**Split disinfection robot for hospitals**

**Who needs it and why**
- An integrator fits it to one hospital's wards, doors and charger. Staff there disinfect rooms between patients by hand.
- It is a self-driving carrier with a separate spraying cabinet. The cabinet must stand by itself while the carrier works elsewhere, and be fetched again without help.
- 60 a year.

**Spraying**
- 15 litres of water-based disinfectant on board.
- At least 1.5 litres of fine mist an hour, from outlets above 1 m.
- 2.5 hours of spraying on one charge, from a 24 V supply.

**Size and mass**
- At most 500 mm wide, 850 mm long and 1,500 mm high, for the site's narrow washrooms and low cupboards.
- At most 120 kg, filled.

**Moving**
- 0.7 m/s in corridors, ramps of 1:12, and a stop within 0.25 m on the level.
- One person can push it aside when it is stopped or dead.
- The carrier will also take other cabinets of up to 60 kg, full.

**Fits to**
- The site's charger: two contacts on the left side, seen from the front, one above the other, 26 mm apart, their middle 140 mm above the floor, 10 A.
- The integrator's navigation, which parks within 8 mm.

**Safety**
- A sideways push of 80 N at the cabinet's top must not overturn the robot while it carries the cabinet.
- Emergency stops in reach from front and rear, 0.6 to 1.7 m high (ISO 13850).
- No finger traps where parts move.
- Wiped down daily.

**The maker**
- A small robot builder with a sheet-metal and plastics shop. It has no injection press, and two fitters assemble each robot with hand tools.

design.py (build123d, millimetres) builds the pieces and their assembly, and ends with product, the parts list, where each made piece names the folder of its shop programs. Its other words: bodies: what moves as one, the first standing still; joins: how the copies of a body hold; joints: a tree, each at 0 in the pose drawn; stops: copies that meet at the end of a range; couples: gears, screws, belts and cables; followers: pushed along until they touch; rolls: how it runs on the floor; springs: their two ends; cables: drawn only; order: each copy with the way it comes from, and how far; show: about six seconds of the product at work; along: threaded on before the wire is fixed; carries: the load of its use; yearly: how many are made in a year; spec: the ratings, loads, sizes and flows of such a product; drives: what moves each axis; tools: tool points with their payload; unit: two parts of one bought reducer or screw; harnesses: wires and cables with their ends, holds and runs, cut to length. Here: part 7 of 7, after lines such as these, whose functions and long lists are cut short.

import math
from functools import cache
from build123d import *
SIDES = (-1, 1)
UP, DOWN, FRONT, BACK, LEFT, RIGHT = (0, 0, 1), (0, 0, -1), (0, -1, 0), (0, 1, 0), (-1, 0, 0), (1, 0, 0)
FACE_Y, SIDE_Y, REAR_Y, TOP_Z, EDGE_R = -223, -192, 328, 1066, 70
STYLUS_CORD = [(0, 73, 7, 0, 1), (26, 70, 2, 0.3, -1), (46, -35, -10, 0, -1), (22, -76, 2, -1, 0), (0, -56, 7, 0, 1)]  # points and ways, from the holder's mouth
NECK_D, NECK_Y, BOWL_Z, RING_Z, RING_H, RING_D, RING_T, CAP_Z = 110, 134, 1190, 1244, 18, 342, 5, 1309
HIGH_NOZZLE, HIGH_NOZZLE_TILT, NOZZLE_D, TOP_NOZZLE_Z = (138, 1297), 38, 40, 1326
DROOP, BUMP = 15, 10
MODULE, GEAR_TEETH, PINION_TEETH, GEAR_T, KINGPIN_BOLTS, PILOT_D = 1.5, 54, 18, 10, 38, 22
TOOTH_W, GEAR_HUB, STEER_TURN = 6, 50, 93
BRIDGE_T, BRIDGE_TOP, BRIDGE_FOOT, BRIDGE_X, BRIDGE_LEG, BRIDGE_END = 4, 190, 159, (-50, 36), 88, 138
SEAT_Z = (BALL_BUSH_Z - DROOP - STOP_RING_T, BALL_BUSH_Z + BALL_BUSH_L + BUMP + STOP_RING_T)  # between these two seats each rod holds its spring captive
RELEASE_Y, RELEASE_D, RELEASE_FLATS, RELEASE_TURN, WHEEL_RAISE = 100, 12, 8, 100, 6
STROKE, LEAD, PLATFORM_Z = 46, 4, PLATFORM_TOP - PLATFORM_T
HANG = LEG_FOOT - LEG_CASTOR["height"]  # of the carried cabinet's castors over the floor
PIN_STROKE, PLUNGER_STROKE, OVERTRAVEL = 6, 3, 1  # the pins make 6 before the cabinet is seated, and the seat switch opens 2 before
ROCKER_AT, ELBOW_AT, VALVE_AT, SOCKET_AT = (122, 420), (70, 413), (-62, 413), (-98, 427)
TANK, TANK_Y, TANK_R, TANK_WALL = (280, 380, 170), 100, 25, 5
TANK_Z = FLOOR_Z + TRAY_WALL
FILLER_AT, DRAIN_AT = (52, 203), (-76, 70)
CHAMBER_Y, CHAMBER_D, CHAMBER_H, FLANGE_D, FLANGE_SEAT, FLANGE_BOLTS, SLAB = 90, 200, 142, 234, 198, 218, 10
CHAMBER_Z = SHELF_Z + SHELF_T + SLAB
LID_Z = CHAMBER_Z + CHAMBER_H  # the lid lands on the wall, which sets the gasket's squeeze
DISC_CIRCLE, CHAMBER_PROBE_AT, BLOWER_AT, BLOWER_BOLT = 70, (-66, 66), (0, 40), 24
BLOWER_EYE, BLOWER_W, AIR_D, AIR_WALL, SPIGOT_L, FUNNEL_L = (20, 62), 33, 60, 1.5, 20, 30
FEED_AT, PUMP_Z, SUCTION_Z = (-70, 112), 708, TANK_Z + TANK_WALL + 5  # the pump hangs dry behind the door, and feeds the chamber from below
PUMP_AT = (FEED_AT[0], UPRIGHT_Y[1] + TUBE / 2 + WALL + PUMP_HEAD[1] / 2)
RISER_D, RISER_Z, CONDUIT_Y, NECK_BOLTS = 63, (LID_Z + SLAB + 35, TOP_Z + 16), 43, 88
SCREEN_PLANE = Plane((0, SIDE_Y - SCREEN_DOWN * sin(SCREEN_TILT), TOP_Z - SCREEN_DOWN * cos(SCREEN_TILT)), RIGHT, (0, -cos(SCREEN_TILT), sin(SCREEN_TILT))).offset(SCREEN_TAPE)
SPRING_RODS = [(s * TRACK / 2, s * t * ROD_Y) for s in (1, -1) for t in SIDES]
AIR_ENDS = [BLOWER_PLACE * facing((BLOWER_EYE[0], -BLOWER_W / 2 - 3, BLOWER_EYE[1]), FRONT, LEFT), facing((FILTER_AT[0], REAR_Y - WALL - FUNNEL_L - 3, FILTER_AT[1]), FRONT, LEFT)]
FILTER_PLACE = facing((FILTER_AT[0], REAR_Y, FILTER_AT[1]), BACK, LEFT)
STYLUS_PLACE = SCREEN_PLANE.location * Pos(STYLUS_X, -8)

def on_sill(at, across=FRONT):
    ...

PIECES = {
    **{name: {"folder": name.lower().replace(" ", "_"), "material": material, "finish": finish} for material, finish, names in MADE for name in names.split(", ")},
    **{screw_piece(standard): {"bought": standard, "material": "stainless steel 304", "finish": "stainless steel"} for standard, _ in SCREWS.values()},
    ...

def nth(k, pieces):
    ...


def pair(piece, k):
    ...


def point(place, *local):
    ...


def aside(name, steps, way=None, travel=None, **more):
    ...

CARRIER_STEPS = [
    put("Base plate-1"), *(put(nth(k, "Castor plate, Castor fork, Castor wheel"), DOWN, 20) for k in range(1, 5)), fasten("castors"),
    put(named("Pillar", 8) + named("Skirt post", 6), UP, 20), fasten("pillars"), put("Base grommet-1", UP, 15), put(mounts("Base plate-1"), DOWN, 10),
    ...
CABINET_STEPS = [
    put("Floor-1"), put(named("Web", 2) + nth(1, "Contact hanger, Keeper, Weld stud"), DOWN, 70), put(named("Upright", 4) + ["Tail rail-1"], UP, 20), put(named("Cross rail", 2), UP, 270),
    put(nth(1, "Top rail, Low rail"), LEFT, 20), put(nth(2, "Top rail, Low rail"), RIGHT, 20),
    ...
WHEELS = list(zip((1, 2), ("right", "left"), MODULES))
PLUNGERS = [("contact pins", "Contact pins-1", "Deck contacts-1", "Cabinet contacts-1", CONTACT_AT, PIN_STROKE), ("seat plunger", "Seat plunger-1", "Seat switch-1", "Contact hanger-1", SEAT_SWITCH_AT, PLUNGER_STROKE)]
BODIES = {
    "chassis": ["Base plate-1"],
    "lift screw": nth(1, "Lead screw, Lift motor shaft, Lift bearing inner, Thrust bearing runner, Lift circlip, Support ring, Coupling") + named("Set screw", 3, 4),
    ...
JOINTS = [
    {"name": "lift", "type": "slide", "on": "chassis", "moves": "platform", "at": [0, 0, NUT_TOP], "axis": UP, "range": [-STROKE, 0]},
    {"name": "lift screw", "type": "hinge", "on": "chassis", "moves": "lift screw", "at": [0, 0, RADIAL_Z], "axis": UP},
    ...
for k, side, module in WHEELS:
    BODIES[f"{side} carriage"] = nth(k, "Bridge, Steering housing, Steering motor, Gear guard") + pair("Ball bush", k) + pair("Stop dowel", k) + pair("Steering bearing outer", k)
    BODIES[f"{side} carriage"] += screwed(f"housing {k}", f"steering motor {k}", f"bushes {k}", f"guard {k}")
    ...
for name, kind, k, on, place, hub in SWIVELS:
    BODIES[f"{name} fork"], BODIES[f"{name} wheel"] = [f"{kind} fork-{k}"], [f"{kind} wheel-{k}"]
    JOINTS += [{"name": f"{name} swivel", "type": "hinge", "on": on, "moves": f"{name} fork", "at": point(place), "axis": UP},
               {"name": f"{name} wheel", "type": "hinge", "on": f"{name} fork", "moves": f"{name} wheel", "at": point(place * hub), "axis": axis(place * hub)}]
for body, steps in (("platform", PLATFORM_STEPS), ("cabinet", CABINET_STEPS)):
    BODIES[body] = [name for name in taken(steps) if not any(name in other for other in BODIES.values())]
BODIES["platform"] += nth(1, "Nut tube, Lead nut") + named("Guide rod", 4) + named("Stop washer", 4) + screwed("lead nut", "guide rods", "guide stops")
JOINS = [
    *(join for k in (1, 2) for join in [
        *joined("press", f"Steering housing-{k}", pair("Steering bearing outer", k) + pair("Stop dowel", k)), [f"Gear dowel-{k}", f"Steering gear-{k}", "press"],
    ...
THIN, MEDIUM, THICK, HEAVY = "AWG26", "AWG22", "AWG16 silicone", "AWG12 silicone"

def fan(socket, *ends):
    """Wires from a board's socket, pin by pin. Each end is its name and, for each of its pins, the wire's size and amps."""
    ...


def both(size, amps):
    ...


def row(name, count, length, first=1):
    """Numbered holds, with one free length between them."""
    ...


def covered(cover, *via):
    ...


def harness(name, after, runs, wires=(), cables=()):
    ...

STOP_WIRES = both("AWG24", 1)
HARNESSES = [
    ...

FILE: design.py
    harness("Ring", "Ring strip-1",  # its plug passes the neck's conduit and the roof
            [covered("sleeve", "ring", 385, (0, 195, 1272), (0, NECK_Y + CONDUIT_Y, RING_Z), (0, NECK_Y + CONDUIT_Y, TOP_Z - 6), "ring plug")],
            [[net, f"ring.{pin}", f"ring plug.{pin}", f"{THIN} {colour}", 0.25] for pin, net, colour in ((1, "AUX", "red"), (2, "RING", "grey"))]),
    harness("Head", "@head",
            [["ring socket", 32, "roof", 200, (-125, 186, 1040), "head upright 2", 140, "head upright 1"],
             covered("twisted", "head upright 1", 125, *row("head", 2, 135), 85, (-98, -54, 776), "Mist J5"),
             covered("sleeve", "head upright 1", 210, (-160, 205, 850), (-150, 290, 850), *row("cover", 2, 145), 85, (68, 290, 858), "stop 2")],
            fan("Mist J5", ("ring socket", *both(THIN, 0.25)), ("stop 2", *STOP_WIRES, *STOP_WIRES))),
]


product = {
    "name": "Split hospital disinfection spraying robot",
    "yearly": 60,
    "pieces": PIECES,
    "bodies": BODIES,
    "joins": JOINS,
    "joints": JOINTS,
    "stops": [{"joint": "lift", "at": 0, "between": ["Stop washer-1", "Bush-1"]}, {"joint": "lift", "at": -STROKE, "between": ["Guide rod-1", "Bush-1"]},
              {"joint": "cabinet", "at": 0, "between": ["Foot-1", "Platform-1"]}, {"joint": "door", "at": 0, "between": ["Door-1", "Door stop-1"]},
              *({"joint": "wheel release", "at": at, "between": ["Release cam-1", "Base plate-1"]} for at in (0, RELEASE_TURN)),
              *({"joint": name, "at": at, "between": [plunger, case]} for name, plunger, case, *_, stroke in PLUNGERS for at in (-OVERTRAVEL, stroke)),
              *({"joint": f"{side} suspension", "at": at, "between": [f"Ball bush-{n}", f"Stop ring-{n + more}"]} for k, side, _ in WHEELS for n in (2 * k - 1, 2 * k) for at, more in ((-DROOP, 0), (BUMP, 4))),
              *({"joint": f"{side} steering", "at": s * STEER_TURN, "between": [f"Gear dowel-{k}", stop]} for k, side, _ in WHEELS for s, stop in zip(SIDES, pair("Stop dowel", k)))],
    "couples": [{"follows": "lift screw", "drive": "lift", "ratio": -360 / LEAD, "between": ["Lead screw-1", "Lead nut-1"], "unit": True},
                *({"follows": f"{side} pinion", "drive": f"{side} steering", "ratio": -GEAR_TEETH / PINION_TEETH, "between": nth(k, "Pinion, Steering gear")} for k, side, _ in WHEELS)],
    "followers": [{"joint": name, "between": [plunger, pressed_by], "toward": 1} for name, plunger, _, pressed_by, *_ in PLUNGERS],
    "springs": [{"copy": f"Spring-{k + 1}", "from": [f"{WHEELS[k // 2][1]} carriage", [x, y, BRIDGE_FOOT]], "to": ["chassis", [x, y, SEAT_Z[1]]]} for k, (x, y) in enumerate(SPRING_RODS)],
    "rolls": {"along": FRONT, "wheels": [[f"{side} wheel", f"Tyre-{k}"] for k, side, _ in WHEELS] + [[f"castor {k} wheel", f"Castor wheel-{k}"] for k in range(1, 5)]},
    "drives": [*({"joint": f"{side} wheel", "by": nth(k, "Hub stator, Hub magnets"), "rated": 6, "peak": 15, "speed": 980, "brake": True} for k, side, _ in WHEELS),
               *({"joint": f"{side} steering", "by": nth(k, "Steering motor, Steering motor shaft"), "rated": 5, "peak": 10, "speed": 60, "brake": True} for k, side, _ in WHEELS),
               {"joint": "lift", "by": nth(1, "Lift motor, Lift motor shaft"), "rated": 1000, "peak": 1800, "speed": 6, "brake": True}],
    "tools": [{"on": "Tank-1", "at": [0, TANK_Y, TANK_Z + TANK[2] / 2], "payload_kg": 15}],
    "carries": [{"on": ["Tank-1"], "newtons": 150}],
    "harnesses": HARNESSES,
    "cables": [{"d": 4, "finish": "white plastic", "through": [["cabinet", point(STYLUS_PLACE, x, y, z), tuple(SCREEN_PLANE.x_dir * dx + SCREEN_PLANE.y_dir * dy)] for x, y, z, dx, dy in STYLUS_CORD]}],  # the stylus's tether
    "order": CARRIER_STEPS + aside("cabinet", CABINET_STEPS, path=[[0, 0, -HANG], [-470, 0, 0]], aside=dict.fromkeys(BODIES["platform"] + nth(1, "Contact pins, Seat plunger"), (0, 0, -STROKE))),
    "show": [{"light": True, "seconds": 0.4}, {"move": {"roll": 500}, "seconds": 2},
             {"move": {"lift": -HANG}, "seconds": 0.8}, {"move": {"lift": -STROKE, "cabinet": STROKE - HANG}, "seconds": 0.4},
             {"move": {"right steering": 90, "left steering": 90}, "seconds": 0.8}, {"move": {"right steering": 0, "left steering": 0}, "seconds": 0.8},
             {"move": {"lift": -HANG, "cabinet": 0}, "seconds": 0.4}, {"move": {"lift": 0}, "seconds": 0.8}, {"move": {"roll": 0}, "seconds": 1.6}],
    "spec": {"grams": 75000,
             "size": [None, None, TOP_NOZZLE_Z], "volts": 24,
             "flows": [{"of": "water", "bar": 0.1, "in": [*PUMP_AT, SUCTION_Z + 2], "out": [*FEED_AT, CHAMBER_Z - 2], "bore": 5},
                       {"of": "air", "bar": 0.003, "in": [*BLOWER_AT, LID_Z + SLAB / 2], "out": [0, NECK_Y, TOP_NOZZLE_Z - 6], "bore": 20},
                       {"of": "air", "bar": 0.001, "in": point(FILTER_PLACE, 0, 0, -FUNNEL_L), "out": point(AIR_ENDS[0], 0, 0, SPIGOT_L), "bore": 40},
                       {"of": "water", "bar": 0.02, "in": [*DRAIN_AT, TANK_Z + 2], "out": point(on_sill(VALVE_AT, BACK), 0, 20, 9), "open": {"drain": 90}, "shut": {"drain": 0}, "bore": 5}]},
}
